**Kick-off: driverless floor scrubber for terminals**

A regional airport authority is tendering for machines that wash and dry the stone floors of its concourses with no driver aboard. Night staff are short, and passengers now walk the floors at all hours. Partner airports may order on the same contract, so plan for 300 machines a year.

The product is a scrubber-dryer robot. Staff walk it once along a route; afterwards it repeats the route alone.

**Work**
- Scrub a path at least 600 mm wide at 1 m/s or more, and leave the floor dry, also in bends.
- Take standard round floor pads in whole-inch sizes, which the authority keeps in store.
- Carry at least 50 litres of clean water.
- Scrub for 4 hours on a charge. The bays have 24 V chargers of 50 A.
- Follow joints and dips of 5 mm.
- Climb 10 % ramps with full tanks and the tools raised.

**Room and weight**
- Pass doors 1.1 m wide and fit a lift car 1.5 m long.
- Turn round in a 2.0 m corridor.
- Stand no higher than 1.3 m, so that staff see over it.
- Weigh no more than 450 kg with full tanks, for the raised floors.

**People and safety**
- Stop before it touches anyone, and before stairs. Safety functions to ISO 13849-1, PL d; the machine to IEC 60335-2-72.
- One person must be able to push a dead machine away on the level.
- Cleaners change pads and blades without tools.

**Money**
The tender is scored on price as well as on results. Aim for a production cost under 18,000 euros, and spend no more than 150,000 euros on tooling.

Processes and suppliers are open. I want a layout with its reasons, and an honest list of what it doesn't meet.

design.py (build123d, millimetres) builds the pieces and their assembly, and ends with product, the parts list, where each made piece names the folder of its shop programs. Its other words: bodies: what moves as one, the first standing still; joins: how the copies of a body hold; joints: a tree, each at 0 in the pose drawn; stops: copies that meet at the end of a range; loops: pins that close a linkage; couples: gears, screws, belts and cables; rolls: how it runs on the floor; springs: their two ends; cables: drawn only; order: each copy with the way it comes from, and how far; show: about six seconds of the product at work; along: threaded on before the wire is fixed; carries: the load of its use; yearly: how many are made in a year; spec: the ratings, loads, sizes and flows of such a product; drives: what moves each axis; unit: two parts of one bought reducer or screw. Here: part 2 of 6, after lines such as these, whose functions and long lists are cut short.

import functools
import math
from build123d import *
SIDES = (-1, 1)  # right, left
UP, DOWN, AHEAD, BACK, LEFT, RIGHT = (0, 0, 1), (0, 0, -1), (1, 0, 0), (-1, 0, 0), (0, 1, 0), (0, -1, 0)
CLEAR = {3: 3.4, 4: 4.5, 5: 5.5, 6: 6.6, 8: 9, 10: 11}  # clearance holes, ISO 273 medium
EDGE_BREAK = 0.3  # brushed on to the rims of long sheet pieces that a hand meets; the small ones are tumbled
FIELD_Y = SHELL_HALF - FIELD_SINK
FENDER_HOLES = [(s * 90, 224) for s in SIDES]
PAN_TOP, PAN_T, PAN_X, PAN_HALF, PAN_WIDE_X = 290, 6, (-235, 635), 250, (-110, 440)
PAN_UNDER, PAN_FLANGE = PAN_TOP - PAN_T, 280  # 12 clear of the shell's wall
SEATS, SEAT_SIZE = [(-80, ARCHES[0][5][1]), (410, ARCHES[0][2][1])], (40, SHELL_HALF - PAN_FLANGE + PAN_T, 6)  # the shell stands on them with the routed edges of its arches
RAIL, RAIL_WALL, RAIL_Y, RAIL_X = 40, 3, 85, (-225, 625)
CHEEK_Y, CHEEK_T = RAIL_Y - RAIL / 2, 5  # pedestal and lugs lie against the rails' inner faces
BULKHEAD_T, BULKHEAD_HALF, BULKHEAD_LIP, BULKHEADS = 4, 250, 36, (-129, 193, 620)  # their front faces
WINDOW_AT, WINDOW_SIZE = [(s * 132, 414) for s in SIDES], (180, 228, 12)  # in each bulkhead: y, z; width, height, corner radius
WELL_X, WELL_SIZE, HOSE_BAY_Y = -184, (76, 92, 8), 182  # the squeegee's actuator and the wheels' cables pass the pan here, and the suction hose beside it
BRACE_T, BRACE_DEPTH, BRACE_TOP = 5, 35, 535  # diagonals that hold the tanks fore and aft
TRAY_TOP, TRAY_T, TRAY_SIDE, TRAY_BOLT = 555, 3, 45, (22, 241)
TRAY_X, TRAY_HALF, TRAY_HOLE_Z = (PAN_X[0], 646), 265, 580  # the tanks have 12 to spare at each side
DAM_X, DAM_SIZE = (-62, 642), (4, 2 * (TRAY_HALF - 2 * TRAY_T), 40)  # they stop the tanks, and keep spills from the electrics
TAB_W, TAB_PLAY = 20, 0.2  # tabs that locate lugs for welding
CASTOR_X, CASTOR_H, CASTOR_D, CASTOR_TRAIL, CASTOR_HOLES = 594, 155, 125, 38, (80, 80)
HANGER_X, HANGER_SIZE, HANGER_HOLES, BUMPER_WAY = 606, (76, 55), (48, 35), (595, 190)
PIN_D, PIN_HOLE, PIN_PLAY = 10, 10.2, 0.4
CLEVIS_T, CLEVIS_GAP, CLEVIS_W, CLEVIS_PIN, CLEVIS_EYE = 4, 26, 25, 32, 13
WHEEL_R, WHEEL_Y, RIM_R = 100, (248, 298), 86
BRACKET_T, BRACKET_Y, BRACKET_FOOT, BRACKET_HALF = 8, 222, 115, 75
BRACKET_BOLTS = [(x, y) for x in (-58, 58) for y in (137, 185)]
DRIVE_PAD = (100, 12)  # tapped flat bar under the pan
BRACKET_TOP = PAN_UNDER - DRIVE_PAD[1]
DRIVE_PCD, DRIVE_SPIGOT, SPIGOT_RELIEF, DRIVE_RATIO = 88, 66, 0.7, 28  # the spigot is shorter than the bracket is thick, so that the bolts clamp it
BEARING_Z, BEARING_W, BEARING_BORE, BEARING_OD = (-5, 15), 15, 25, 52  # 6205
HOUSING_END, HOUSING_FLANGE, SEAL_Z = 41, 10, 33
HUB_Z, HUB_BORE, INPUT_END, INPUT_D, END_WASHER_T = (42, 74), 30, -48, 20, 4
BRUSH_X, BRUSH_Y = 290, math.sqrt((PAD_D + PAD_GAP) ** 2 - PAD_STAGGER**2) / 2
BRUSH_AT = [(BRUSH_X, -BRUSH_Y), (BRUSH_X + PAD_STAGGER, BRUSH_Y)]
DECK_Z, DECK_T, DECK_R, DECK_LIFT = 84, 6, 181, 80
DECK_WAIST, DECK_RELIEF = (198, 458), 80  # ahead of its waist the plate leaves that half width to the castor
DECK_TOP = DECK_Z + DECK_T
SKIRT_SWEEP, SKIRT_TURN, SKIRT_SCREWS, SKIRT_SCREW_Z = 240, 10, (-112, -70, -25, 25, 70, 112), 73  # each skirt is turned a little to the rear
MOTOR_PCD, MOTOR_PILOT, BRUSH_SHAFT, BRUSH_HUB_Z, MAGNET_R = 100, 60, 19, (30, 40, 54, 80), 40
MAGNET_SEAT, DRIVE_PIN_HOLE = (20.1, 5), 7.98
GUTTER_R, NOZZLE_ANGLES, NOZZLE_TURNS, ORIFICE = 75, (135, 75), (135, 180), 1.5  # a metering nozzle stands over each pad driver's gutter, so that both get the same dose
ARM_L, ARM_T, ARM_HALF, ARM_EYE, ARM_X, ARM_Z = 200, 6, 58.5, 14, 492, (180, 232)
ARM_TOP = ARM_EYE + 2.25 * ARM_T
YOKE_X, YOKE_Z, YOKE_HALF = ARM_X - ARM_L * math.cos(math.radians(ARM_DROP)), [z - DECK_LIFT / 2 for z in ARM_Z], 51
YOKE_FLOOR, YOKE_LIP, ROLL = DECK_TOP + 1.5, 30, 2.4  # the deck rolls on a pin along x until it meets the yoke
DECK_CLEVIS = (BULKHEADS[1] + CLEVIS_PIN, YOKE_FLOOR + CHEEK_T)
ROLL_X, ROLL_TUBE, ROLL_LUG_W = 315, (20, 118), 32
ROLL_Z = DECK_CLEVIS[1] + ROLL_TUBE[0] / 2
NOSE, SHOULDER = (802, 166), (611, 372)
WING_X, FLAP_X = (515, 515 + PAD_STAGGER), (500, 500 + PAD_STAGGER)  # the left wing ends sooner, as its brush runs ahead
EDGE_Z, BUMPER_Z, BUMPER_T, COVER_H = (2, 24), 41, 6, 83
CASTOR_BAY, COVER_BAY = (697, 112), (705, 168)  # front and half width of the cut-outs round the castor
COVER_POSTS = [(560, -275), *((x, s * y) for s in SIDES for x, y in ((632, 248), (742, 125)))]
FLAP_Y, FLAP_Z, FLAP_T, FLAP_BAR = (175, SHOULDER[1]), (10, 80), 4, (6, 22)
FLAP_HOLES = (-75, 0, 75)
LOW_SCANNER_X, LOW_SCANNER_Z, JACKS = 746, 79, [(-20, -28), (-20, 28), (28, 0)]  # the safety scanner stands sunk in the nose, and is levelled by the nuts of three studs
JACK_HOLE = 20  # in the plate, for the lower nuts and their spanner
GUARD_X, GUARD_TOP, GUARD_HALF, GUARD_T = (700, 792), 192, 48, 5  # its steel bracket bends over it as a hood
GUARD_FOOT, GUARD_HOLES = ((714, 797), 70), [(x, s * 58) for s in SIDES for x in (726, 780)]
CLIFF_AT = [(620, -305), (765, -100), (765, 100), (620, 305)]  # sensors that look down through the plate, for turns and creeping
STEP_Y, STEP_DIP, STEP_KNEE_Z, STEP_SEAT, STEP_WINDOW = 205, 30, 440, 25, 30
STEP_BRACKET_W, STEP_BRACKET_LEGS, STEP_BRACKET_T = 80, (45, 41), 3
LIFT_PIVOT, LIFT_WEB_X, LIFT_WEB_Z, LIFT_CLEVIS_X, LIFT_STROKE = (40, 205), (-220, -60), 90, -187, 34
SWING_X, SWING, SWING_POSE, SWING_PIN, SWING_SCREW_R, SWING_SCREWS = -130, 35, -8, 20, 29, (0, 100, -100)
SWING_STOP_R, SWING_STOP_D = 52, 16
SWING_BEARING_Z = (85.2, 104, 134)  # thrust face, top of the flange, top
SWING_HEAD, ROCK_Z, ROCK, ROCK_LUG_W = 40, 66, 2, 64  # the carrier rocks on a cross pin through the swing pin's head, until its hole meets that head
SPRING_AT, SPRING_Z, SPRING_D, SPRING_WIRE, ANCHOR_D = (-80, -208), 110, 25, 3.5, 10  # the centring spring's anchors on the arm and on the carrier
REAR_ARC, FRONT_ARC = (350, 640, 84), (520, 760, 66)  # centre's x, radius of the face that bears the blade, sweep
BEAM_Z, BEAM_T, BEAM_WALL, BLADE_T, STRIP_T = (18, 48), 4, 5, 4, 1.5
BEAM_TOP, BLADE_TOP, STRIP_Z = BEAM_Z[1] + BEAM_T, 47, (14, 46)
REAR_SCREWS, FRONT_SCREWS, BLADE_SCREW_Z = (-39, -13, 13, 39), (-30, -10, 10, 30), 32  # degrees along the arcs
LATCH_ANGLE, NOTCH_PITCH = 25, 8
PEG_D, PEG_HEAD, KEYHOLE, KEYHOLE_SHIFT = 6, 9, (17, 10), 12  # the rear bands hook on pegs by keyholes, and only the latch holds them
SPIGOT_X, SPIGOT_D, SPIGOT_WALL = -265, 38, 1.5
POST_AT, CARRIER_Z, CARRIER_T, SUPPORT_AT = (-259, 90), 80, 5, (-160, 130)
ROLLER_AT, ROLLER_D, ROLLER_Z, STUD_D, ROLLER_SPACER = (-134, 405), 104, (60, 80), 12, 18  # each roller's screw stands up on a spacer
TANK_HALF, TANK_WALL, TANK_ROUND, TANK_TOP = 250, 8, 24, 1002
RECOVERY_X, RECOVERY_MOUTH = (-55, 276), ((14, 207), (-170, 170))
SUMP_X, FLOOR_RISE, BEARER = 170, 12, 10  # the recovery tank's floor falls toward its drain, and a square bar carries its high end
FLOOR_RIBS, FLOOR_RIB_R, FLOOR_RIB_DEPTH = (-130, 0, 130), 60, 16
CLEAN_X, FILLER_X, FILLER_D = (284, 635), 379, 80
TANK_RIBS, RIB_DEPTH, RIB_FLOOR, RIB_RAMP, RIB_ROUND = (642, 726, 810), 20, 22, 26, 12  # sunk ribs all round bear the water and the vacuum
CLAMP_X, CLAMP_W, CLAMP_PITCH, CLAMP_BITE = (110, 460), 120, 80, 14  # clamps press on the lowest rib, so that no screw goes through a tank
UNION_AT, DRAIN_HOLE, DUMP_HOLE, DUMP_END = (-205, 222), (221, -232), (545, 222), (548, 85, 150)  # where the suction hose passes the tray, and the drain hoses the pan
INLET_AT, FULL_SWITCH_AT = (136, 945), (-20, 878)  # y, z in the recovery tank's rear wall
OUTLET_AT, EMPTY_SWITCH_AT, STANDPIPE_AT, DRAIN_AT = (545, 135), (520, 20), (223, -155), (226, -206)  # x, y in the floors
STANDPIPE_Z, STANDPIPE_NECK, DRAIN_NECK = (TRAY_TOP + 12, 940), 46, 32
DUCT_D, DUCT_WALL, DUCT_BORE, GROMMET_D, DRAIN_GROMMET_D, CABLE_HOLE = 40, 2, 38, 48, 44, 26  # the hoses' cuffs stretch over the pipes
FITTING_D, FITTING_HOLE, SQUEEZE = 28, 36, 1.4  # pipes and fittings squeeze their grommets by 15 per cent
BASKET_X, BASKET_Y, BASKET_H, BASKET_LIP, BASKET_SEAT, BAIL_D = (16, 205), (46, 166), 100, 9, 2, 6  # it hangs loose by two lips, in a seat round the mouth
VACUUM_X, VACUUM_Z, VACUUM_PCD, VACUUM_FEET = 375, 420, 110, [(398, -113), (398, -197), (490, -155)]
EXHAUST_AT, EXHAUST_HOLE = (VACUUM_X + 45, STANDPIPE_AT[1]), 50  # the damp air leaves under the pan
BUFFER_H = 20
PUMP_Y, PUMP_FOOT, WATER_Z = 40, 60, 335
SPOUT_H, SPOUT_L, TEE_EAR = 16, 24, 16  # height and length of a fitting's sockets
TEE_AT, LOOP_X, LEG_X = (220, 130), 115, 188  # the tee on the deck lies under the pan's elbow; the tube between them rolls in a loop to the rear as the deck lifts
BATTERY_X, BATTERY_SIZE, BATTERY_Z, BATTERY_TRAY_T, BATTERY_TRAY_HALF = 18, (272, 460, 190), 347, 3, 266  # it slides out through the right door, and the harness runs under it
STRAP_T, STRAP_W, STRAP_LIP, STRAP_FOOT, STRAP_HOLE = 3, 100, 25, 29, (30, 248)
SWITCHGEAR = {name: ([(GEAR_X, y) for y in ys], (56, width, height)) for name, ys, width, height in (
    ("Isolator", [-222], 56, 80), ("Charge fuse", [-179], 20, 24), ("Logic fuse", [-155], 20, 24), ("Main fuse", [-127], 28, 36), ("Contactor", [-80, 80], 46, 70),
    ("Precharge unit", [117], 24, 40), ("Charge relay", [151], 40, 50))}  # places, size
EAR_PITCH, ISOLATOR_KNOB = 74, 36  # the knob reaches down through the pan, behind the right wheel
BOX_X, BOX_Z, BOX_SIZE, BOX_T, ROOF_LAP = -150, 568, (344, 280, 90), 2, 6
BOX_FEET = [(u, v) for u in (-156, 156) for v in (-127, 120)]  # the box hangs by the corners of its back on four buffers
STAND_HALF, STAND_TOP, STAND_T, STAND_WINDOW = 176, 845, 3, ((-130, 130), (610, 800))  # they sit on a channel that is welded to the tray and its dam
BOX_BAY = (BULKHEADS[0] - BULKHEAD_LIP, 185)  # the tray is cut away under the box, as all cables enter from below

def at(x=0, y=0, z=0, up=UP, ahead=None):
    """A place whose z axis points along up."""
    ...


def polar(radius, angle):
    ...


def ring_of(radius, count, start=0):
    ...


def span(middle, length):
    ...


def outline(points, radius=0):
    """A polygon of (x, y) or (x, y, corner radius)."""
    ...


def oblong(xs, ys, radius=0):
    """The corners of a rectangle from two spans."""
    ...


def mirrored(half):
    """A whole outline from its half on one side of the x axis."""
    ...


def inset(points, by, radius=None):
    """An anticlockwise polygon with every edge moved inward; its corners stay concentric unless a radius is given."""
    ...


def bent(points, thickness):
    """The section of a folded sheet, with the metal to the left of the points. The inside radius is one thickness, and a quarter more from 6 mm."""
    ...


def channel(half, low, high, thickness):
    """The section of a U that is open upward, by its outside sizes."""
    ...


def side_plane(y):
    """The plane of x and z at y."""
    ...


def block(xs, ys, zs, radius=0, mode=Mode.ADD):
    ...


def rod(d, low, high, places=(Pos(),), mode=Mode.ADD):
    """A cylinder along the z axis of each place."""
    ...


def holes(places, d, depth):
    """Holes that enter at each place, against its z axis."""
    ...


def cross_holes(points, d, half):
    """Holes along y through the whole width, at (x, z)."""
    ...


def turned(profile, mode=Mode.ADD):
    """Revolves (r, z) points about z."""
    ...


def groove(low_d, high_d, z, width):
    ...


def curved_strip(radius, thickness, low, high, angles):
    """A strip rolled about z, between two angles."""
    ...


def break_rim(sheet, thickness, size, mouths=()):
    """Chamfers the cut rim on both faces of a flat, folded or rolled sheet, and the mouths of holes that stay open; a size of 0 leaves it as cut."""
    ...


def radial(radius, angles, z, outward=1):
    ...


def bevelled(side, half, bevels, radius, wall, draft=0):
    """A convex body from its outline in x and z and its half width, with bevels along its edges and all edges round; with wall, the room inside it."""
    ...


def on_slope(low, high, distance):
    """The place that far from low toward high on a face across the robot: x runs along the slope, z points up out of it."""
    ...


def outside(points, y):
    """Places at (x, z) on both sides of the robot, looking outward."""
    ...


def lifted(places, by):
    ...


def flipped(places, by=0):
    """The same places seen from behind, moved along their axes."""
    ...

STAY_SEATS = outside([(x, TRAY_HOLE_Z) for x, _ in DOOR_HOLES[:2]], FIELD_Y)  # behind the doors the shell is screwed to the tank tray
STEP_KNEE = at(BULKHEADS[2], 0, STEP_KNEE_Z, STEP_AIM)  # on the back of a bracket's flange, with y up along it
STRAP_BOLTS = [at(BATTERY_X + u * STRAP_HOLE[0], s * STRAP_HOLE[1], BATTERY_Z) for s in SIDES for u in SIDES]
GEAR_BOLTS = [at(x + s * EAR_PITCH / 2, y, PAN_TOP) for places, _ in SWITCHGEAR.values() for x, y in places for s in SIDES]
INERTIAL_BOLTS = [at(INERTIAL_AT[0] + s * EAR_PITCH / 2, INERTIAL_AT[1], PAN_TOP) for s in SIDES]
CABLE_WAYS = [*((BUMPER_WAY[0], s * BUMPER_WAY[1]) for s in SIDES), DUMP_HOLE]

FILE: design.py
PUMP_BOLTS = [at(OUTLET_AT[0] - PUMP_FOOT, PUMP_Y + s * EAR_PITCH / 2, PAN_TOP) for s in SIDES]
VACUUM_BUFFERS = [at(x, y, PAN_TOP) for x, y in VACUUM_FEET]
TRAY_BOLTS = [at(x - TRAY_BOLT[0], s * TRAY_BOLT[1], TRAY_TOP) for x in BULKHEADS for s in SIDES]
HANGER_BOLTS = [at(HANGER_X + u * HANGER_HOLES[0] / 2, s * (RAIL_Y + RAIL / 2 + HANGER_HOLES[1]), BUMPER_Z, DOWN) for s in SIDES for u in SIDES]
CASTOR_BOLTS = [at(CASTOR_X + u * CASTOR_HOLES[0] / 2, s * CASTOR_HOLES[1] / 2, CASTOR_H, DOWN) for s in SIDES for u in SIDES]
FLAP_BOLTS = [at(x, s * sum(FLAP_Y) / 2 + y, FLAP_Z[1] - FLAP_BAR[1] / 2, BACK) for s, x in zip(SIDES, FLAP_X) for y in FLAP_HOLES]
BOX = at(BOX_X, 0, BOX_Z + BOX_SIZE[1] / 2, BACK, (0, -1, 0))  # on the box's back: x to the right, y up, z rearward
BOX_BUFFERS = [BOX * Pos(u, v, -BUFFER_H) for u, v in BOX_FEET]
CLAMP_BOLTS = outside([(x + u * CLAMP_PITCH / 2, TRAY_HOLE_Z) for x in CLAMP_X for u in SIDES], TRAY_HALF)
STAY_BOLTS = lifted(STAY_SEATS, TRAY_HALF - FIELD_Y)
ARM_LUGS = [(LIFT_PIVOT[0], s * (CHEEK_Y - CHEEK_T / 2)) for s in SIDES]
CLIFF_SEATS = [at(x, y, BUMPER_Z, DOWN) for x, y in CLIFF_AT]
GUARD_BOLTS = [at(x, y, BUMPER_Z + BUMPER_T + GUARD_T) for x, y in GUARD_HOLES]
JACK_SEATS = [at(LOW_SCANNER_X + x, y, BUMPER_Z + BUMPER_T + GUARD_T) for x, y in JACKS]


@functools.cache
def make_base_pan(edge=EDGE_BREAK):
    rear, front = PAN_WIDE_X
    relief = 2 * PAN_T + 2
    plan = [(PAN_X[0], PAN_HALF, 15), (rear - relief, PAN_HALF, 5), (rear, PAN_HALF + relief, 0), (rear, PAN_FLANGE, 0),
            (front, PAN_FLANGE, 0), (front, PAN_HALF + relief, 0), (front + relief, PAN_HALF, 5), (PAN_X[1], PAN_HALF, 15)]
    flange = [(rear, PAN_TOP), (rear, SEATS[0][1], 8), (160, SEATS[0][1], 8), (190, SEATS[1][1], 8), (front, SEATS[1][1], 8), (front, PAN_TOP)]
    with BuildPart() as pan:
        extrude(Plane.YZ.offset(PAN_X[0]) * bent([(PAN_FLANGE, 200), (PAN_FLANGE, PAN_TOP), (-PAN_FLANGE, PAN_TOP), (-PAN_FLANGE, 200)], PAN_T), PAN_X[1] - PAN_X[0])
        extrude(outline(mirrored(plan)), PAN_TOP, mode=Mode.INTERSECT)
        extrude(Plane.XZ * outline([(PAN_X[0], PAN_TOP), (PAN_X[0], 270), (rear, 270), *flange[1:-1], (front, 270), (PAN_X[1], 270), (PAN_X[1], PAN_TOP)]), PAN_FLANGE, both=True, mode=Mode.INTERSECT)
        with BuildSketch(Plane.XY.offset(PAN_UNDER)):
            add(outline(oblong((200, 440), span(0, 2 * ARM_HALF + 5), 8)))  # deck actuator and upper arm
            with Locations((WELL_X, 0)):
                RectangleRounded(*WELL_SIZE)
            with Locations(*[(x - 2, y) for x, y in BRUSH_AT]):
                Circle(60)
            with Locations(*CABLE_WAYS):
                Circle(CABLE_HOLE / 2)
            with Locations(TEE_AT):
                Circle(14.5 / 2)  # the elbow over the tee
            with Locations(*SWITCHGEAR["Isolator"][0]):
                Circle(ISOLATOR_KNOB / 2 + 1)
            with Locations(EXHAUST_AT):
                Circle(EXHAUST_HOLE / 2)
            with Locations(DRAIN_HOLE):
                Circle(DRAIN_GROMMET_D / 2)
            with Locations(*ARM_LUGS):
                Rectangle(TAB_W + TAB_PLAY, CHEEK_T + TAB_PLAY)
            add(outline(oblong((PAN_X[0] - 20, BULKHEADS[0] - 10), (HOSE_BAY_Y, PAN_HALF + 20), 15)))  # the suction hose swings here
        extrude(amount=PAN_T, mode=Mode.SUBTRACT)
        holes(GEAR_BOLTS + PUMP_BOLTS + INERTIAL_BOLTS, 6, PAN_T)
        holes(VACUUM_BUFFERS, CLEAR[6], PAN_T)
        holes(outside(FENDER_HOLES, PAN_FLANGE), 6, PAN_T)
        break_rim(pan, PAN_T, edge)
    return pan.part


@functools.cache
def make_bar(*size):
    """A length of flat or square bar, round its middle."""
    with BuildPart() as bar:
        Box(*size)
    return bar.part


@functools.cache
def make_frame_brace():
    rear, front = BULKHEADS[1], BULKHEADS[2] - BULKHEAD_T
    with BuildPart() as brace:
        extrude(Plane.XZ * outline([(rear, BRACE_TOP - BRACE_DEPTH), (front, PAN_TOP), (front, PAN_TOP + BRACE_DEPTH), (rear, BRACE_TOP)]), BRACE_T / 2, both=True)
    return brace.part


@functools.cache
def make_frame_rail():
    with BuildPart() as rail:
        with BuildSketch(Plane.YZ.offset(RAIL_X[0])):
            RectangleRounded(RAIL, RAIL, 2 * RAIL_WALL)
            RectangleRounded(RAIL - 2 * RAIL_WALL, RAIL - 2 * RAIL_WALL, RAIL_WALL, mode=Mode.SUBTRACT)
        extrude(amount=RAIL_X[1] - RAIL_X[0])
    return rail.part


DRIVE_PAD_HOLES = [at(x, y + DRIVE_PAD[0] / 2 - BRACKET_Y, DRIVE_PAD[1] / 2) for x, y in BRACKET_BOLTS]


@functools.cache
def make_drive_pad():
    with BuildPart() as pad:
        Box(2 * BRACKET_HALF, *DRIVE_PAD)
        holes(DRIVE_PAD_HOLES, 8, DRIVE_PAD[1])
    return pad.part


@functools.cache
def make_bulkhead():
    """Built on its face, x = 0, with the lip behind it."""
    top = TRAY_TOP - TRAY_T
    with BuildPart() as bulkhead:
        extrude(Plane.XZ * bent([(0, PAN_TOP), (0, top), (-BULKHEAD_LIP, top)], BULKHEAD_T), BULKHEAD_HALF, both=True)
        with BuildSketch(Plane.YZ), Locations(*WINDOW_AT):
            RectangleRounded(*WINDOW_SIZE)
        extrude(amount=-BULKHEAD_T, mode=Mode.SUBTRACT)
        holes([Pos(-TRAY_BOLT[0], s * TRAY_BOLT[1], top) for s in SIDES], CLEAR[6], BULKHEAD_T)
    return bulkhead.part


@functools.cache
def make_step_bracket():
    """It lies on the front bulkhead, and its flange leans forward."""
    foot, flange = STEP_BRACKET_LEGS
    tip = (STEP_KNEE * Pos(0, flange)).position
    with BuildPart() as bracket:
        extrude(Plane.XZ * bent([(tip.X, tip.Z), (BULKHEADS[2], STEP_KNEE_Z), (BULKHEADS[2], STEP_KNEE_Z - foot)], STEP_BRACKET_T), STEP_BRACKET_W / 2, both=True)
        holes([STEP_KNEE * Pos(0, STEP_SEAT, STEP_BRACKET_T)], 18.5, STEP_BRACKET_T)
    return bracket.part


@functools.cache
def make_castor_pedestal():
    web, tangent = span(CASTOR_X - 5, 110), CASTOR_H + 2 * CHEEK_T
    cheek = [(web[0], CASTOR_H), (web[1], CASTOR_H), (web[1], 200, 20), (RAIL_X[1], PAN_UNDER - RAIL, 20), (RAIL_X[1], PAN_UNDER), (ARM_X - 22, PAN_UNDER), (ARM_X - 22, tangent, 14), (web[0], tangent)]
    with BuildPart() as pedestal:
        extrude(Plane.YZ.offset(ARM_X - 30) * channel(CHEEK_Y, CASTOR_H, PAN_UNDER, CHEEK_T), 200)
        extrude(Plane.XZ * outline(cheek), CHEEK_Y, both=True, mode=Mode.INTERSECT)
        cross_holes([(ARM_X, z) for z in ARM_Z], PIN_HOLE, CHEEK_Y)
        holes(CASTOR_BOLTS, CLEAR[8], CHEEK_T)
    return pedestal.part


@functools.cache
def make_arm_lug():
    """Built round its pin."""
    top = PAN_UNDER - LIFT_PIVOT[1]
    with BuildPart() as lug:
        extrude(Plane.XZ * outline([(-14, -18, 14), (14, -18, 14), (38, top), (-38, top)]), CHEEK_T / 2, both=True)
        block(span(0, TAB_W), span(0, CHEEK_T), (top, top + PAN_T - 1))
        cross_holes([(0, 0)], PIN_HOLE, CHEEK_T)
    return lug.part


@functools.cache
def make_bumper_hanger():
    """Built on the rail's outer face, y = 0."""
    foot = BUMPER_Z + BUMPER_T
    with BuildPart() as hanger:
        extrude(Plane.YZ * bent([(0, PAN_UNDER - 12), (0, foot), (HANGER_SIZE[1], foot)], CHEEK_T), HANGER_SIZE[0] / 2, both=True)
        holes([at(s * HANGER_HOLES[0] / 2, HANGER_HOLES[1], foot, DOWN) for s in SIDES], CLEAR[8], CHEEK_T)
    return hanger.part


@functools.cache
def make_clevis(pin=CLEVIS_PIN, slot=0):
    """Built on its back, z = 0; a slot runs from the pin toward the back."""
    half = CLEVIS_GAP / 2 + CLEVIS_T
    with BuildPart() as clevis:
        extrude(Plane.YZ * channel(half, 0, pin + CLEVIS_EYE, CLEVIS_T), CLEVIS_W / 2, both=True)
        with BuildSketch(Plane.XZ), Locations((0, pin - slot / 2)):
            SlotCenterToCenter(slot, PIN_HOLE, rotation=90) if slot else Circle(PIN_HOLE / 2)
        extrude(amount=half, both=True, mode=Mode.SUBTRACT)
    return clevis.part


@functools.cache
def make_battery_tray():
    (rear, front), floor, half = span(BATTERY_X, BATTERY_SIZE[0] + 4 * BATTERY_TRAY_T), BATTERY_Z - BATTERY_TRAY_T, BATTERY_TRAY_HALF
    with BuildPart() as tray:
        extrude(Plane.XZ * bent([(rear, floor + 30), (rear, floor), (front, floor), (front, floor + 30)], BATTERY_TRAY_T), BATTERY_SIZE[1] / 2, both=True)
        extrude(Plane.YZ.offset(BATTERY_X) * bent([(half, PAN_TOP), (half, BATTERY_Z), (-half, BATTERY_Z), (-half, PAN_TOP)], BATTERY_TRAY_T), BATTERY_X - PAN_WIDE_X[0], both=True)
        holes(STRAP_BOLTS, CLEAR[6], BATTERY_TRAY_T)
    return tray.part


@functools.cache
def make_battery_strap():
    """Built on the tray, against the battery's left end."""
    end, top = BATTERY_SIZE[1] / 2, BATTERY_SIZE[2]
    with BuildPart() as strap:
        extrude(Plane.YZ * bent([(end - STRAP_LIP, top), (end, top), (end, 0), (end + STRAP_FOOT, 0)], STRAP_T), STRAP_W / 2, both=True)
        holes([Pos(s * STRAP_HOLE[0], STRAP_HOLE[1], STRAP_T) for s in SIDES], CLEAR[6], STRAP_T)
    return strap.part


@functools.cache
def make_tank_tray():
    with BuildPart() as tray:
        extrude(Plane.YZ.offset(TRAY_X[0]) * channel(TRAY_HALF, TRAY_TOP - TRAY_T, TRAY_TOP + TRAY_SIDE, TRAY_T), TRAY_X[1] - TRAY_X[0])
        with BuildSketch(Plane.XY.offset(TRAY_TOP)):
            with Locations(OUTLET_AT, EMPTY_SWITCH_AT):
                Circle(30)
            with Locations(UNION_AT):
                Circle(GROMMET_D / 2)
            add(outline(oblong(span(DRAIN_AT[0], 66), (DRAIN_AT[1] - 26, STANDPIPE_AT[1] + 34), 20)))
            add(outline(oblong((TRAY_X[0] - 20, BOX_BAY[0]), span(0, 2 * BOX_BAY[1]), 12)))
        extrude(amount=-TRAY_T, mode=Mode.SUBTRACT)
        holes(TRAY_BOLTS + CLAMP_BOLTS + STAY_BOLTS, CLEAR[6], TRAY_T)
    return tray.part


@functools.cache
def make_box_stand():
    """Its sides are gussets that reach forward to the dam."""
    web, dam, knee = BOX_X + BUFFER_H, DAM_X[0] - DAM_SIZE[0] / 2, TRAY_TOP + DAM_SIZE[2]
    with BuildPart() as stand:
        extrude(Plane.XY.offset(TRAY_TOP) * bent([(dam, STAND_HALF), (web, STAND_HALF), (web, -STAND_HALF), (dam, -STAND_HALF)], STAND_T), STAND_TOP - TRAY_TOP)
        extrude(Plane.XZ * outline([(web, TRAY_TOP), (dam, TRAY_TOP), (dam, knee), (web + 26, STAND_TOP, 8), (web, STAND_TOP)]), STAND_HALF, both=True, mode=Mode.INTERSECT)
        extrude(Plane.YZ.offset(web) * outline(oblong(*STAND_WINDOW, 20)), STAND_T, mode=Mode.SUBTRACT)
        holes(BOX_BUFFERS, CLEAR[6], STAND_T)
    return stand.part


@functools.cache
def make_tank_clamp():
    """Built on the tray's left side, y = 0. Its slots let it down on to the tank's rib."""
    lip = TANK_RIBS[0] - RIB_FLOOR / 2 - RIB_RAMP * (1 - CLAMP_BITE / RIB_DEPTH)
    with BuildPart() as clamp:
        extrude(Plane.YZ * bent([(TANK_HALF - CLAMP_BITE - TRAY_HALF, lip), (0, lip), (0, TRAY_HOLE_Z - 16)], TRAY_T), CLAMP_W / 2, both=True)
        with BuildSketch(Plane.XZ), Locations(*[(s * CLAMP_PITCH / 2, TRAY_HOLE_Z) for s in SIDES]):
            SlotCenterToCenter(10, CLEAR[6], rotation=90)
        extrude(amount=-TRAY_T, mode=Mode.SUBTRACT)
    return clamp.part


@functools.cache
def make_bumper_plate(edge=EDGE_BREAK):
    (right, left), (inner, outer), (bay_x, bay_y), tongue = FLAP_X, FLAP_Y, CASTOR_BAY, HANGER_X - HANGER_SIZE[0] / 2
    plan = [(bay_x, -bay_y, 45), (right + 18, -bay_y, 8), (right + 18, -inner, 3), (right, -inner), (right, -outer), (SHOULDER[0], -outer, 12), (NOSE[0], -NOSE[1], 12),
            (*NOSE, 12), (*SHOULDER, 12), (left, outer), (left, inner), (left + 18, inner, 3), (left + 18, inner - 10, 3), (tongue, inner - 10, 8), (tongue, bay_y, 8), (bay_x, bay_y, 45)]
    with BuildPart() as plate:
        block((right, NOSE[0]), (-inner, inner), (BUMPER_Z, BUMPER_Z + BUMPER_T))
        for s, x in zip(SIDES, FLAP_X):
            extrude(side_plane(s * inner) * bent([(x, FLAP_Z[1]), (x, BUMPER_Z), (NOSE[0], BUMPER_Z)], BUMPER_T), outer - inner, dir=(0, s, 0))
        extrude(outline(plan), FLAP_Z[1], mode=Mode.INTERSECT)
        fillet(plate.edges().filter_by(Axis.X).group_by(Axis.Z)[-1], 2)
        holes(HANGER_BOLTS, CLEAR[8], BUMPER_T)
        holes(CLIFF_SEATS, 18.5, BUMPER_T)
        holes(lifted(JACK_SEATS, -GUARD_T), JACK_HOLE, BUMPER_T)
        holes(FLAP_BOLTS + lifted(GUARD_BOLTS, -GUARD_T) + [at(x, y, BUMPER_Z, DOWN) for x, y in COVER_POSTS], 6, BUMPER_T)
        break_rim(plate, BUMPER_T, edge, [mouth for mouth in plate.edges().filter_by(GeomType.CIRCLE) if math.isclose(2 * mouth.radius, JACK_HOLE)])
    return plate.part


@functools.cache
def make_scanner_bracket():
    (back, front), low = GUARD_X, BUMPER_Z + BUMPER_T
    with BuildPart() as bracket:
        extrude(Plane.XZ * bent([(front, GUARD_TOP), (back, GUARD_TOP), (back, low), (front, low)], GUARD_T), GUARD_HALF, both=True)
        extrude(outline(mirrored([(back, GUARD_HALF), (front, GUARD_HALF, 12)])), GUARD_TOP, mode=Mode.INTERSECT)
        block(GUARD_FOOT[0], span(0, 2 * GUARD_FOOT[1]), (low, low + GUARD_T), 6)
        holes(GUARD_BOLTS + JACK_SEATS, CLEAR[6], GUARD_T)
    return bracket.part


# ---- Traction; z runs outward along the axle from the bracket's outer face
DRIVE_SCREWS = ring_of(DRIVE_PCD / 2, 4, 45)
SEAL_SEAT, CLIP_Z, SPIGOT_END = 35, BEARING_Z[1] + BEARING_W, SPIGOT_RELIEF - BRACKET_T
HOUSING_PROFILE = [(22, SPIGOT_END), (DRIVE_SPIGOT / 2 - 0.6, SPIGOT_END), (DRIVE_SPIGOT / 2 - 0.1, SPIGOT_END + 0.5), (DRIVE_SPIGOT / 2 - 0.1, 0), (54, 0), (55, 1), (55, HOUSING_FLANGE - 1), (54, HOUSING_FLANGE),
                   (34, HOUSING_FLANGE), (34, HOUSING_END - 1), (33, HOUSING_END), (BEARING_OD / 2 + 0.8, HOUSING_END), (BEARING_OD / 2, HOUSING_END - 0.8), (BEARING_OD / 2, BEARING_Z[0]), (22, BEARING_Z[0])]
HOUSING_GROOVE = (55, CLIP_Z, 2.15)  # DIN 472, 52
BEARING_SEAT, INPUT_SEAT = BEARING_BORE + 0.01, INPUT_D - 0.02  # k5, and a slip fit in the gearbox
AXLE_PROFILE = [(0, INPUT_END), (INPUT_D / 2 - 1, INPUT_END), (INPUT_SEAT / 2, INPUT_END + 1), (INPUT_SEAT / 2, -10), (BEARING_BORE / 2 - 0.5, -10), (BEARING_SEAT / 2, -9.5), (BEARING_SEAT / 2, CLIP_Z),
                (16.5, CLIP_Z), (SEAL_SEAT / 2, CLIP_Z + 2), (SEAL_SEAT / 2, HUB_Z[0] - 0.5), (SEAL_SEAT / 2 - 0.5, HUB_Z[0]), (HUB_BORE / 2 - 0.01, HUB_Z[0]),
                (HUB_BORE / 2 - 0.01, HUB_Z[1] - 1.2), (HUB_BORE / 2 - 0.7, HUB_Z[1] - 0.5), (0, HUB_Z[1] - 0.5)]
AXLE_GROOVE = (23.9, BEARING_Z[0] - 1.3, 1.3)  # DIN 471, 25
AXLE_KEYS = [(6, 32, -29, INPUT_D / 2 - 3.5), (8, 28, 57.5, HUB_BORE / 2 - 4)]  # DIN 6885: width, length, middle, radius of the floor
KEY_TURNS = ((0,), (0, 180))  # two keys in the aluminium hub: 59 MPa at 80 N m
AXLE_TAP = 20
WHEEL_Z = [y - BRACKET_Y for y in WHEEL_Y]
WHEEL_PROFILE = [(HUB_BORE / 2 + 0.8, HUB_Z[0]), (62, HUB_Z[0]), (78, WHEEL_Z[0]), (RIM_R - 1, WHEEL_Z[0]), (RIM_R, WHEEL_Z[0] + 1), (RIM_R, WHEEL_Z[1] - 1), (RIM_R - 1, WHEEL_Z[1]), (75, WHEEL_Z[1]),
                 (73, HUB_Z[1]), (HUB_BORE / 2 + 0.5, HUB_Z[1]), (HUB_BORE / 2, HUB_Z[1] - 0.5), (HUB_BORE / 2, HUB_Z[0] + 0.8)]
WHEEL_KEYWAY = (8, HUB_BORE / 2 + 3.3)
SPACER_L = BEARING_Z[1] - BEARING_Z[0] - BEARING_W
INNER_SPACER, OUTER_SPACER = oblong((12.6, 16), (0, SPACER_L)), oblong((22.5, 25.9), (0, SPACER_L))


def keyway(width, reach, low, high):
    block((0, reach), span(0, width), (low, high), mode=Mode.SUBTRACT)


@functools.cache
def make_drive_bracket():
    """Built on its outer face, y = 0."""
    with BuildPart() as bracket:
        extrude(Plane.YZ * bent([(0, 0), (0, BRACKET_TOP), (BRACKET_FOOT - BRACKET_Y, BRACKET_TOP)], BRACKET_T), BRACKET_HALF, both=True)
        side = [(-BRACKET_HALF, BRACKET_TOP), (-BRACKET_HALF, 210, 40), (-56, WHEEL_R - 58, 45), (56, WHEEL_R - 58, 45), (BRACKET_HALF, 210, 40), (BRACKET_HALF, BRACKET_TOP)]
        extrude(Plane.XZ * outline(side), BRACKET_Y, both=True, mode=Mode.INTERSECT)
        face = at(0, 0, WHEEL_R, (0, 1, 0))
        holes([face], DRIVE_SPIGOT + 0.2, BRACKET_T)
        holes([face * p for p in DRIVE_SCREWS] + [Pos(x, y - BRACKET_Y, BRACKET_TOP) for x, y in BRACKET_BOLTS], CLEAR[8], BRACKET_T)
    return bracket.part

@functools.cache
def make_bearing_housing():
    with BuildPart() as housing:
        turned(HOUSING_PROFILE)
        groove(BEARING_OD - 2, *HOUSING_GROOVE)
        holes(lifted(DRIVE_SCREWS, HOUSING_FLANGE), CLEAR[8], HOUSING_FLANGE)
    return housing.part


@functools.cache
def make_axle():
    with BuildPart() as axle:
        turned(AXLE_PROFILE)
        groove(AXLE_GROOVE[0], BEARING_BORE + 2, *AXLE_GROOVE[1:])
        for (width, length, middle, floor), turns in zip(AXLE_KEYS, KEY_TURNS):
            with BuildSketch(*(Plane(Rot(0, 0, turn) * at(floor, 0, middle, AHEAD, UP)) for turn in turns)):
                SlotOverall(length, width)
            extrude(amount=6, mode=Mode.SUBTRACT)
        holes([Pos(0, 0, HUB_Z[1] - 0.5)], 8, AXLE_TAP)
    return axle.part


@functools.cache
def make_turned(*profile):
    with BuildPart() as piece:
        turned(list(profile))
    return piece.part


@functools.cache
def make_end_washer():
    with BuildPart() as washer:
        with BuildSketch():
            Circle(HUB_BORE / 2 + 7)
            Circle(CLEAR[8] / 2, mode=Mode.SUBTRACT)
        extrude(amount=END_WASHER_T)
    return washer.part


@functools.cache
def make_wheel_hub():
    with BuildPart() as hub:
        turned(WHEEL_PROFILE)
        block(span(0, 2 * WHEEL_KEYWAY[1]), span(0, WHEEL_KEYWAY[0]), HUB_Z, mode=Mode.SUBTRACT)  # both keyways
    return hub.part


@functools.cache
def make_tyre():
    with BuildPart() as tyre:
        turned([(RIM_R + 0.05, WHEEL_Z[0]), (WHEEL_R, WHEEL_Z[0], 5), (WHEEL_R, WHEEL_Z[1], 5), (RIM_R + 0.05, WHEEL_Z[1])])
    return tyre.part


# ---- Brush deck
BRUSH_AXES = [at(x, y, 0, UP, (0, s, 0)) for s, (x, y) in zip(SIDES, BRUSH_AT)]  # x looks outward
SKIRT_AXES = [axis * Rot(0, 0, s * SKIRT_TURN) for s, axis in zip(SIDES, BRUSH_AXES)]
MOTOR_BOLTS = [axis * p for axis in BRUSH_AXES for p in flipped(ring_of(MOTOR_PCD / 2, 4), DECK_Z)]
NOZZLES = [Pos(x, y, DECK_TOP) * Pos(*polar(GUTTER_R, angle)) * Rot(0, 0, turn) for (x, y), angle, turn in zip(BRUSH_AT, NOZZLE_ANGLES, NOZZLE_TURNS)]
TEE_BOLT = Pos(TEE_AT[0] + TEE_EAR, TEE_AT[1], DECK_TOP)
MAGNETS, DRIVE_PINS = flipped(ring_of(MAGNET_R, 3, 60), BRUSH_HUB_Z[1]), flipped(ring_of(MAGNET_R, 3), BRUSH_HUB_Z[1])
BRUSH_HUB_SEAT, BRUSH_KEYWAY = 45, (6, BRUSH_SHAFT / 2 + 2.8)
BRUSH_HUB_PROFILE = [(14, BRUSH_HUB_Z[0]), (18, BRUSH_HUB_Z[0]), (20, BRUSH_HUB_Z[0] + 2), (20, BRUSH_HUB_Z[1]), (54, BRUSH_HUB_Z[1]), (55, BRUSH_HUB_Z[1] + 1), (55, BRUSH_HUB_Z[2] - 1), (54, BRUSH_HUB_Z[2]),
                     (21, BRUSH_HUB_Z[2]), (21, BRUSH_HUB_Z[3] - 1), (20, BRUSH_HUB_Z[3]), (BRUSH_SHAFT / 2 + 0.8, BRUSH_HUB_Z[3]), (BRUSH_SHAFT / 2, BRUSH_HUB_Z[3] - 0.8), (BRUSH_SHAFT / 2, BRUSH_HUB_SEAT), (14, BRUSH_HUB_SEAT)]
PIN_GROOVE = (8, 1.3)  # DIN 6799, 8
ROLL_GRIP = ROLL_TUBE[1] + 2.4 + 2 * CHEEK_T
ROLL_LUGS = [(ROLL_X + s * (ROLL_GRIP - CHEEK_T) / 2, 0) for s in SIDES]
ROLL_TUBE_PROFILE = [(6.5, 0), (ROLL_TUBE[0] / 2, 0), (ROLL_TUBE[0] / 2, ROLL_TUBE[1]), (6.5, ROLL_TUBE[1]), (6, ROLL_TUBE[1] - 0.5), (6, 0.5)]


@functools.cache
def make_deck_plate(edge=EDGE_BREAK):
    with BuildPart() as plate:
        with BuildSketch(Plane.XY.offset(DECK_Z)) as sketch:
            with Locations(*BRUSH_AT):
                Circle(DECK_R)
            add(outline(oblong(DECK_WAIST, (-BRUSH_Y, BRUSH_Y))))
            add(outline(oblong((DECK_WAIST[1], CASTOR_X), (-DECK_RELIEF, DECK_RELIEF))), mode=Mode.SUBTRACT)
            fillet([v for v in sketch.vertices() if abs(v.Y) < BRUSH_Y - 10], 20)
            with Locations(*ROLL_LUGS):
                Rectangle(CHEEK_T + TAB_PLAY, TAB_W + TAB_PLAY, mode=Mode.SUBTRACT)
        extrude(amount=DECK_T)
        holes(lifted(BRUSH_AXES, DECK_TOP), MOTOR_PILOT + 0.4, DECK_T)
        holes(MOTOR_BOLTS, CLEAR[8], DECK_T)
        holes(NOZZLES, 12.5, DECK_T)
        holes([TEE_BOLT], 6, DECK_T)
        break_rim(plate, DECK_T, edge)
    return plate.part


@functools.cache
def make_skirt_strip(sizes, hole, edge=0):
    """Ring, rubber skirt or clamp band, round a brush's axis."""
    with BuildPart() as strip:
        curved_strip(*sizes, span(0, SKIRT_SWEEP))
        break_rim(strip, sizes[1], edge)
        holes(radial(sizes[0] + sizes[1], SKIRT_SCREWS, SKIRT_SCREW_Z), hole, sizes[1] + 1)
    return strip.part


@functools.cache
def make_deck_yoke():
    rear, front = DECK_CLEVIS[0] - 24, ROLL_X + ROLL_TUBE[1] / 2
    with BuildPart() as yoke:
        extrude(Plane.YZ.offset(rear) * channel(YOKE_HALF - CHEEK_T, YOKE_FLOOR, YOKE_FLOOR + YOKE_LIP, CHEEK_T), front - rear)
        block((ROLL_LUGS[0][0] - 6, ROLL_X - ROLL_TUBE[1] / 2), span(0, ROLL_LUG_W + 8), (YOKE_FLOOR, DECK_CLEVIS[1]), 2, Mode.SUBTRACT)  # the rear lug stands through it
    return yoke.part


@functools.cache
def make_yoke_cheek():
    """Laps the yoke's side, and takes the pins of both arms."""
    foot, top = YOKE_FLOOR + 2 * CHEEK_T, YOKE_Z[1] + 15
    with BuildPart() as cheek:
        extrude(Plane.XZ * outline([(YOKE_X - 50, foot, 4), (YOKE_X + 50, foot, 4), (YOKE_X + 15, top, 12), (YOKE_X - 15, top, 12)]), CHEEK_T / 2, both=True)
        cross_holes([(YOKE_X, z) for z in YOKE_Z], PIN_HOLE, CHEEK_T / 2)
    return cheek.part


@functools.cache
def make_pivot_lug(width, height, tab):
    """Stands on z = 0 across x, with a tab that goes into its plate and a pin hole at that height."""
    with BuildPart() as lug:
        extrude(Plane.YZ * outline([(-width / 2, 0), (width / 2, 0), (12, height + 12, 11), (-12, height + 12, 11)]), CHEEK_T / 2, both=True)
        for y in tab:
            block(span(0, CHEEK_T), span(y, TAB_W / len(tab)), (-4, 0))
        holes([at(CHEEK_T / 2, 0, height, AHEAD)], PIN_HOLE, CHEEK_T)
    return lug.part


def make_roll_lug():
    return make_pivot_lug(ROLL_LUG_W, ROLL_Z - DECK_TOP, (0,))


def make_rock_lug():
    return make_pivot_lug(ROCK_LUG_W, CARRIER_Z - ROCK_Z, ROCK_TABS)


@functools.cache
def make_deck_arm():
    """Built round the frame's pin; the deck's pin lies at -x."""
    web, top = (40 - ARM_L, -35), ARM_TOP
    cheek = [(-ARM_L - ARM_EYE, -ARM_EYE, 13), (ARM_EYE, -ARM_EYE, 13), (ARM_EYE, ARM_EYE, 13), (web[1], ARM_EYE), (web[1], top), (web[0], top), (web[0], ARM_EYE), (-ARM_L - ARM_EYE, ARM_EYE, 13)]
    with BuildPart() as arm:
        extrude(Plane.YZ.offset(ARM_EYE) * bent([(ARM_HALF, -ARM_EYE), (ARM_HALF, top), (-ARM_HALF, top), (-ARM_HALF, -ARM_EYE)], ARM_T), -ARM_L - 2 * ARM_EYE)
        extrude(Plane.XZ * outline(cheek), ARM_HALF, both=True, mode=Mode.INTERSECT)
        cross_holes([(0, 0), (-ARM_L, 0)], 12, ARM_HALF)
    return arm.part


@functools.cache
def make_brush_hub():
    with BuildPart() as hub:
        turned(BRUSH_HUB_PROFILE)
        keyway(*BRUSH_KEYWAY, BRUSH_HUB_SEAT, BRUSH_HUB_Z[3])
        holes(MAGNETS, *MAGNET_SEAT)
        holes(DRIVE_PINS, DRIVE_PIN_HOLE, BRUSH_HUB_Z[2] - BRUSH_HUB_Z[1])
    return hub.part


def pin_profile(grip):
    """A headed pin from z = 0 down through its grip."""
    tip, r = -grip - PIN_PLAY - 4, PIN_D / 2 - 0.025
    return [(0, tip), (r - 0.8, tip), (r, tip + 0.8), (r, 0), (8, 0), (8, 2.5), (7.5, 3), (0, 3)]


def pin_groove(grip):
    return PIN_GROOVE[0], -grip - PIN_PLAY - PIN_GROOVE[1], PIN_GROOVE[1]


@functools.cache
def make_pin(grip):
    with BuildPart() as pin:
        turned(pin_profile(grip))
        groove(PIN_GROOVE[0], PIN_D + 2, *pin_groove(grip)[1:])
    return pin.part


# ---- Squeegee
SQUEEGEE = Pos(SWING_X, 0, 0) * Rot(0, 0, SWING_POSE)
REAR_CENTRE, FRONT_CENTRE = (Pos(arc[0], 0, 0) * Rot(0, 0, 180) for arc in (REAR_ARC, FRONT_ARC))  # x looks back at the middle of the blade
SWING_BOLTS = [Pos(*polar(SWING_SCREW_R, angle)) for angle in SWING_SCREWS]
WEB_TOP = LIFT_WEB_Z + ARM_T
SWING_BEARING_PROFILE = [(SWING_PIN / 2 + 0.8, SWING_BEARING_Z[0]), (16.5, SWING_BEARING_Z[0]), (17, SWING_BEARING_Z[0] + 0.5), (17, WEB_TOP), (38, WEB_TOP), (38, SWING_BEARING_Z[1] - 0.5), (37.5, SWING_BEARING_Z[1]),
                         (19, SWING_BEARING_Z[1]), (19, SWING_BEARING_Z[2] - 1), (18, SWING_BEARING_Z[2]), (SWING_PIN / 2, SWING_BEARING_Z[2]), (SWING_PIN / 2, SWING_BEARING_Z[0] + 0.8)]
SWING_GROOVE = (19, SWING_BEARING_Z[2] + 0.2, 1.3)  # DIN 471, 20
CARRIER_TOP = CARRIER_Z + CARRIER_T
SWING_PIN_PROFILE = [(0, ROCK_Z - 11), (SWING_HEAD / 2 - 1, ROCK_Z - 11), (SWING_HEAD / 2, ROCK_Z - 10), (SWING_HEAD / 2, CARRIER_TOP), (SWING_PIN / 2 - 0.05, CARRIER_TOP), (SWING_PIN / 2 - 0.05, SWING_BEARING_Z[2] + 4),
                     (SWING_PIN / 2 - 1, SWING_BEARING_Z[2] + 5), (0, SWING_BEARING_Z[2] + 5)]
SWING_STOP_PROFILE = [(0, CARRIER_Z - 4), (SWING_STOP_D / 2 - 1, CARRIER_Z - 4), (SWING_STOP_D / 2, CARRIER_Z - 3), (SWING_STOP_D / 2, WEB_TOP), (9.5, WEB_TOP), (9.5, WEB_TOP + 3), (0, WEB_TOP + 3)]
ROCK_GRIP, ROCK_TABS = SWING_HEAD + 1 + 2 * CHEEK_T, (-25, 25)
ROCK_LUGS = [s * (ROCK_GRIP - CHEEK_T) / 2 for s in SIDES]
ROCK_HOLE = SWING_HEAD + 2 * (CARRIER_TOP - ROCK_Z) * math.tan(math.radians(ROCK))
ROCK_PIN_HOLE = at(SWING_HEAD / 2, 0, ROCK_Z, AHEAD)
POST_H, POST_TAP = CARRIER_Z - BEAM_TOP, 16
POST_PROFILE = [(0, 0), (10, 0), (10, POST_H - 0.5), (9.5, POST_H), (0, POST_H)]
STUD_H, STUD_TAP = ROLLER_Z[1] + 0.3 - BEAM_TOP, 13
STUD_PROFILE = [(0, 0), (9, 0), (9, ROLLER_Z[0] - BEAM_TOP), (STUD_D / 2 - 0.05, ROLLER_Z[0] - BEAM_TOP), (STUD_D / 2 - 0.05, STUD_H - 0.5), (STUD_D / 2 - 0.55, STUD_H), (0, STUD_H)]
ROLLER_H = ROLLER_Z[1] - ROLLER_Z[0]
ROLLER_PROFILE = [(STUD_D / 2 + 1, 0), (ROLLER_D / 2 - 3, 0), (ROLLER_D / 2, 3), (ROLLER_D / 2, ROLLER_H - 3), (ROLLER_D / 2 - 3, ROLLER_H), (STUD_D / 2 + 1, ROLLER_H), (STUD_D / 2, ROLLER_H - 1), (STUD_D / 2, 1)]
# Rolled strips: inner radius, thickness, from z, to z, angles, angles of the holes, hole
REAR_SWEEP, FRONT_SWEEP = span(0, REAR_ARC[2]), span(0, FRONT_ARC[2])
REAR_WALL = (REAR_ARC[1] - BEAM_WALL, BEAM_WALL, *BEAM_Z, REAR_SWEEP, REAR_SCREWS, 5)
REAR_BLADE = (REAR_ARC[1], BLADE_T, 0, BLADE_TOP, REAR_SWEEP, REAR_SCREWS, CLEAR[6])
LONG_BAND = (REAR_ARC[1] + BLADE_T, STRIP_T, *STRIP_Z, (REAR_SWEEP[0], LATCH_ANGLE - 0.5), REAR_SCREWS[:3], CLEAR[6])
SHORT_BAND = (REAR_ARC[1] + BLADE_T, STRIP_T, *STRIP_Z, (LATCH_ANGLE + 0.5, REAR_SWEEP[1]), REAR_SCREWS[3:], CLEAR[6])
FRONT_WALL = (FRONT_ARC[1], BEAM_WALL, *BEAM_Z, FRONT_SWEEP, FRONT_SCREWS, 5)
FRONT_BLADE = (FRONT_ARC[1] - BLADE_T, BLADE_T, 0, BLADE_TOP, FRONT_SWEEP, FRONT_SCREWS, CLEAR[5])
FRONT_BAND = (FRONT_ARC[1] - BLADE_T - STRIP_T, STRIP_T, *STRIP_Z, FRONT_SWEEP, FRONT_SCREWS, CLEAR[5])
NOTCHES, NOTCH_SIZE = tuple(NOTCH_PITCH * (k - 3.5) for k in range(8)), (6, 10)  # let the water into the channel


@functools.cache
def make_lift_arm():
    (x, z), tangent = LIFT_PIVOT, LIFT_WEB_Z + 2.25 * ARM_T
    rear, front = LIFT_WEB_X
    cheek = [(rear, LIFT_WEB_Z), (front, LIFT_WEB_Z), (front, tangent + 6), (-45, 162, 30), (x + 17, z - 15, 13), (x + 13, z + 16, 13), (-65, 200, 40), (-148, LIFT_WEB_Z + 28, 30), (rear, LIFT_WEB_Z + 28, 6)]
    with BuildPart() as arm:
        extrude(Plane.YZ.offset(rear) * channel(ARM_HALF, LIFT_WEB_Z, z + 20, ARM_T), x + 20 - rear)
        extrude(Plane.XZ * outline(cheek), ARM_HALF, both=True, mode=Mode.INTERSECT)
        cross_holes([LIFT_PIVOT], 12, ARM_HALF)
        holes([Pos(SWING_X, 0, WEB_TOP)], 34.4, ARM_T)
        holes([Pos(SWING_X, 0, WEB_TOP) * p for p in SWING_BOLTS], 6, ARM_T)
        holes([Pos(SWING_X + SWING_STOP_R, 0, WEB_TOP)], SWING_STOP_D + 0.3, ARM_T)
        holes([Pos(SWING_X + SPRING_AT[0], 0, WEB_TOP)], 8, ARM_T)
    return arm.part


@functools.cache
def make_swing_bearing():
    with BuildPart() as bearing:
        turned(SWING_BEARING_PROFILE)
        holes(lifted(SWING_BOLTS, SWING_BEARING_Z[1]), CLEAR[6], SWING_BEARING_Z[1] - WEB_TOP)
    return bearing.part


@functools.cache
def make_swing_pin():
    with BuildPart() as pin:
        turned(SWING_PIN_PROFILE)
        groove(SWING_GROOVE[0], SWING_PIN + 2, *SWING_GROOVE[1:])
        holes([ROCK_PIN_HOLE], PIN_HOLE, SWING_HEAD)
    return pin.part


@functools.cache
def make_carrier(edge=EDGE_BREAK):
    (post_x, post_y), (castor_x, castor_y) = POST_AT, SUPPORT_AT
    half = [(SWING_STOP_R + 20, 20, 30), (44, 66, 25), (-80, 80, 40), (castor_x + 14, castor_y + 22, 16), (castor_x - 22, castor_y + 20, 16), (post_x - 18, post_y + 24, 8), (post_x - 18, post_y - 26, 8), (SPIGOT_X + 42, 36, 20)]
    with BuildPart() as carrier:
        with BuildSketch(Plane.XY.offset(CARRIER_Z)):
            add(outline(mirrored(half)))
            Circle(ROCK_HOLE / 2, mode=Mode.SUBTRACT)
            with Locations(*[(x, y) for x in ROCK_LUGS for y in ROCK_TABS]):
                Rectangle(CHEEK_T + TAB_PLAY, TAB_W / 2 + TAB_PLAY, mode=Mode.SUBTRACT)
            with Locations((SPRING_AT[1], 0)):
                Circle(4, mode=Mode.SUBTRACT)
            SlotArc(Edge.make_circle(SWING_STOP_R, start_angle=-SWING, end_angle=SWING), SWING_STOP_D + 1, mode=Mode.SUBTRACT)  # its ends stop the swing
            with Locations(*[(castor_x, s * castor_y) for s in SIDES]):
                Circle(CLEAR[10] / 2, mode=Mode.SUBTRACT)
            with Locations(*[(post_x - 15, s * post_y) for s in SIDES]):
                SlotCenterToCenter(30, CLEAR[8], mode=Mode.SUBTRACT)  # open to the rear, so that the beam breaks away
        extrude(amount=CARRIER_T)
        break_rim(carrier, CARRIER_T, edge)
    return carrier.part


@functools.cache
def make_beam_top(edge=EDGE_BREAK):
    rear, front = ([(x - r * math.cos(math.radians(a)), r * math.sin(math.radians(a))) for a in (-sweep / 2, 0, sweep / 2)] for x, r, sweep in (REAR_ARC, FRONT_ARC))
    with BuildPart() as top:
        with BuildSketch(Plane.XY.offset(BEAM_Z[1])):
            with BuildLine():
                ThreePointArc(*rear)
                ThreePointArc(*front)
                Line(rear[0], front[0])
                Line(rear[2], front[2])
            make_face()
            with Locations(*[(ROLLER_AT[0], s * ROLLER_AT[1]) for s in SIDES]):
                Circle(16)
            fillet(vertices(), BEAM_T / 2)
            with Locations((SPIGOT_X, 0)):
                Circle(SPIGOT_D / 2 - SPIGOT_WALL, mode=Mode.SUBTRACT)
        extrude(amount=BEAM_T)
        break_rim(top, BEAM_T, edge)
    return top.part


def keyhole(hole):
    """Its neck and its eye, each as a slot's size and the way from the peg to its middle."""
    return [((KEYHOLE_SHIFT + hole, hole), KEYHOLE_SHIFT / 2), (KEYHOLE, KEYHOLE_SHIFT + 2)]


@functools.cache
def make_beam_strip(sizes, notches=(), toward=0, edge=0):
    """A wall, blade or band of the squeegee, round the centre of its arc. A rear band's keyholes open toward the latch."""
    radius, thickness, low, high, angles, screws, hole = sizes
    with BuildPart() as strip:
        curved_strip(radius, thickness, low, high, angles)
        if not toward:
            holes(radial(radius + thickness, screws, BLADE_SCREW_Z), hole, thickness + 1)
        for angle in screws if toward else ():
            for (length, width), shift in keyhole(hole):
                with BuildSketch(Plane(radial(radius - 1, [angle + toward * math.degrees(shift / radius)], BLADE_SCREW_Z)[0])):
                    SlotOverall(length, width)
                extrude(amount=thickness + 2, mode=Mode.SUBTRACT)
        for angle in notches:
            with Locations(Rot(0, 0, angle) * Pos(radius, 0, 0)):
                Box(4 * thickness, NOTCH_SIZE[0], 2 * NOTCH_SIZE[1], mode=Mode.SUBTRACT)
        keyholes = strip.faces().sort_by(SortBy.AREA)[-1].inner_wires() if toward else []
        break_rim(strip, thickness, edge, [mouth for wire in keyholes for mouth in wire.edges()])
    return strip.part


@functools.cache
def make_tube(d, wall, length):
    with BuildPart() as tube:
        turned(oblong((d / 2 - wall, d / 2), (0, length)))
    return tube.part


@functools.cache
def make_rod(d, length):
    with BuildPart() as piece:
        rod(d, 0, length)
    return piece.part


@functools.cache
def make_beam_post():
    with BuildPart() as post:
        turned(POST_PROFILE)
        holes([Pos(0, 0, POST_H)], 8, POST_TAP)
    return post.part


@functools.cache
def make_roller_stud():
    with BuildPart() as stud:
        turned(STUD_PROFILE)
        holes([Pos(0, 0, STUD_H)], 6, STUD_TAP)
    return stud.part


# ---- Tanks and what they hold
RECOVERY_SIDE = [(RECOVERY_X[0], TRAY_TOP + FLOOR_RISE), (SUMP_X, TRAY_TOP), (RECOVERY_X[1], TRAY_TOP), (RECOVERY_X[1], TANK_TOP), (RECOVERY_X[0], TANK_TOP)]
CLEAN_SIDE = [(CLEAN_X[0], TRAY_TOP), (CLEAN_X[1], TRAY_TOP), (CLEAN_X[1], 872), (495, TANK_TOP), (CLEAN_X[0], TANK_TOP)]
INLET, FULL_SWITCH = (at(RECOVERY_X[0], y, z, BACK) for y, z in (INLET_AT, FULL_SWITCH_AT))
OUTLET, EMPTY_SWITCH, STANDPIPE, DRAIN = (at(x, y, TRAY_TOP, DOWN) for x, y in (OUTLET_AT, EMPTY_SWITCH_AT, STANDPIPE_AT, DRAIN_AT))
FILLER = at(FILLER_X, 0, TANK_TOP)
CLEAN_DRILLING = [([EMPTY_SWITCH, OUTLET], FITTING_HOLE)]
RECOVERY_PORTS = [(INLET, GROMMET_D), (FULL_SWITCH, FITTING_HOLE), (DRAIN, DRAIN_NECK + 0.5), (STANDPIPE, STANDPIPE_NECK + 0.5)]
TANK_MOUTH = oblong(*RECOVERY_MOUTH, 10)
LIP_SEAT = oblong((BASKET_X[0] - BASKET_LIP - 3, BASKET_X[1] + BASKET_LIP + 3), (BASKET_Y[0] - 4, BASKET_Y[1] + 4), 9)
BEARER_X, BEARER_SIZE = SUMP_X - (SUMP_X - RECOVERY_X[0]) * BEARER / FLOOR_RISE - BEARER / 2, (BEARER, 2 * (TANK_HALF - TANK_ROUND), BEARER)


def tank_form(side, xs, ribs, wall):
    floor = RIB_FLOOR / 2 + wall * math.tan(math.atan2(RIB_DEPTH, RIB_RAMP) / 2)
    sections = [(s * (floor + k * RIB_RAMP), wall + (1 - k) * RIB_DEPTH) for s, k in ((-1, 1.5), (-1, 0), (1, 0), (1, 1.5))]
    with BuildPart() as form:
        add(bevelled(side, TANK_HALF, [None] * len(side), TANK_ROUND, wall))
        for z in ribs:
            with BuildPart(mode=Mode.SUBTRACT) as rib:
                block(span(sum(xs) / 2, 600), span(0, 600), span(z, 2 * sections[-1][0]))
                loft([Plane.XY.offset(z + rise) * outline(inset(oblong(xs, span(0, 2 * TANK_HALF)), depth, RIB_ROUND + RIB_DEPTH - depth)) for rise, depth in sections], ruled=True, mode=Mode.SUBTRACT)
                fillet([edge for edge in rib.edges() if math.isclose(abs(edge.center().Z - z), floor, abs_tol=0.01)], 10 + wall)
    return form.part


@functools.cache
def recovery_form(wall=0):
    floor, r = on_slope(RECOVERY_SIDE[1], RECOVERY_SIDE[0], 50), FLOOR_RIB_R + wall  # its x runs up the floor, to the rear
    with BuildPart(mode=Mode.PRIVATE) as rib:
        revolve(outline([(-r, 0), (300, 0), (300, r), (-r, r, r - 0.5)]), Axis.X)
    with BuildPart() as form:
        add(tank_form(RECOVERY_SIDE, RECOVERY_X, TANK_RIBS, wall))
        with Locations(*(floor * Pos(0, y, FLOOR_RIB_DEPTH - FLOOR_RIB_R) * Rot(-90, 0, 0) for y in FLOOR_RIBS)):
            add(rib.part, mode=Mode.SUBTRACT)
    return form.part
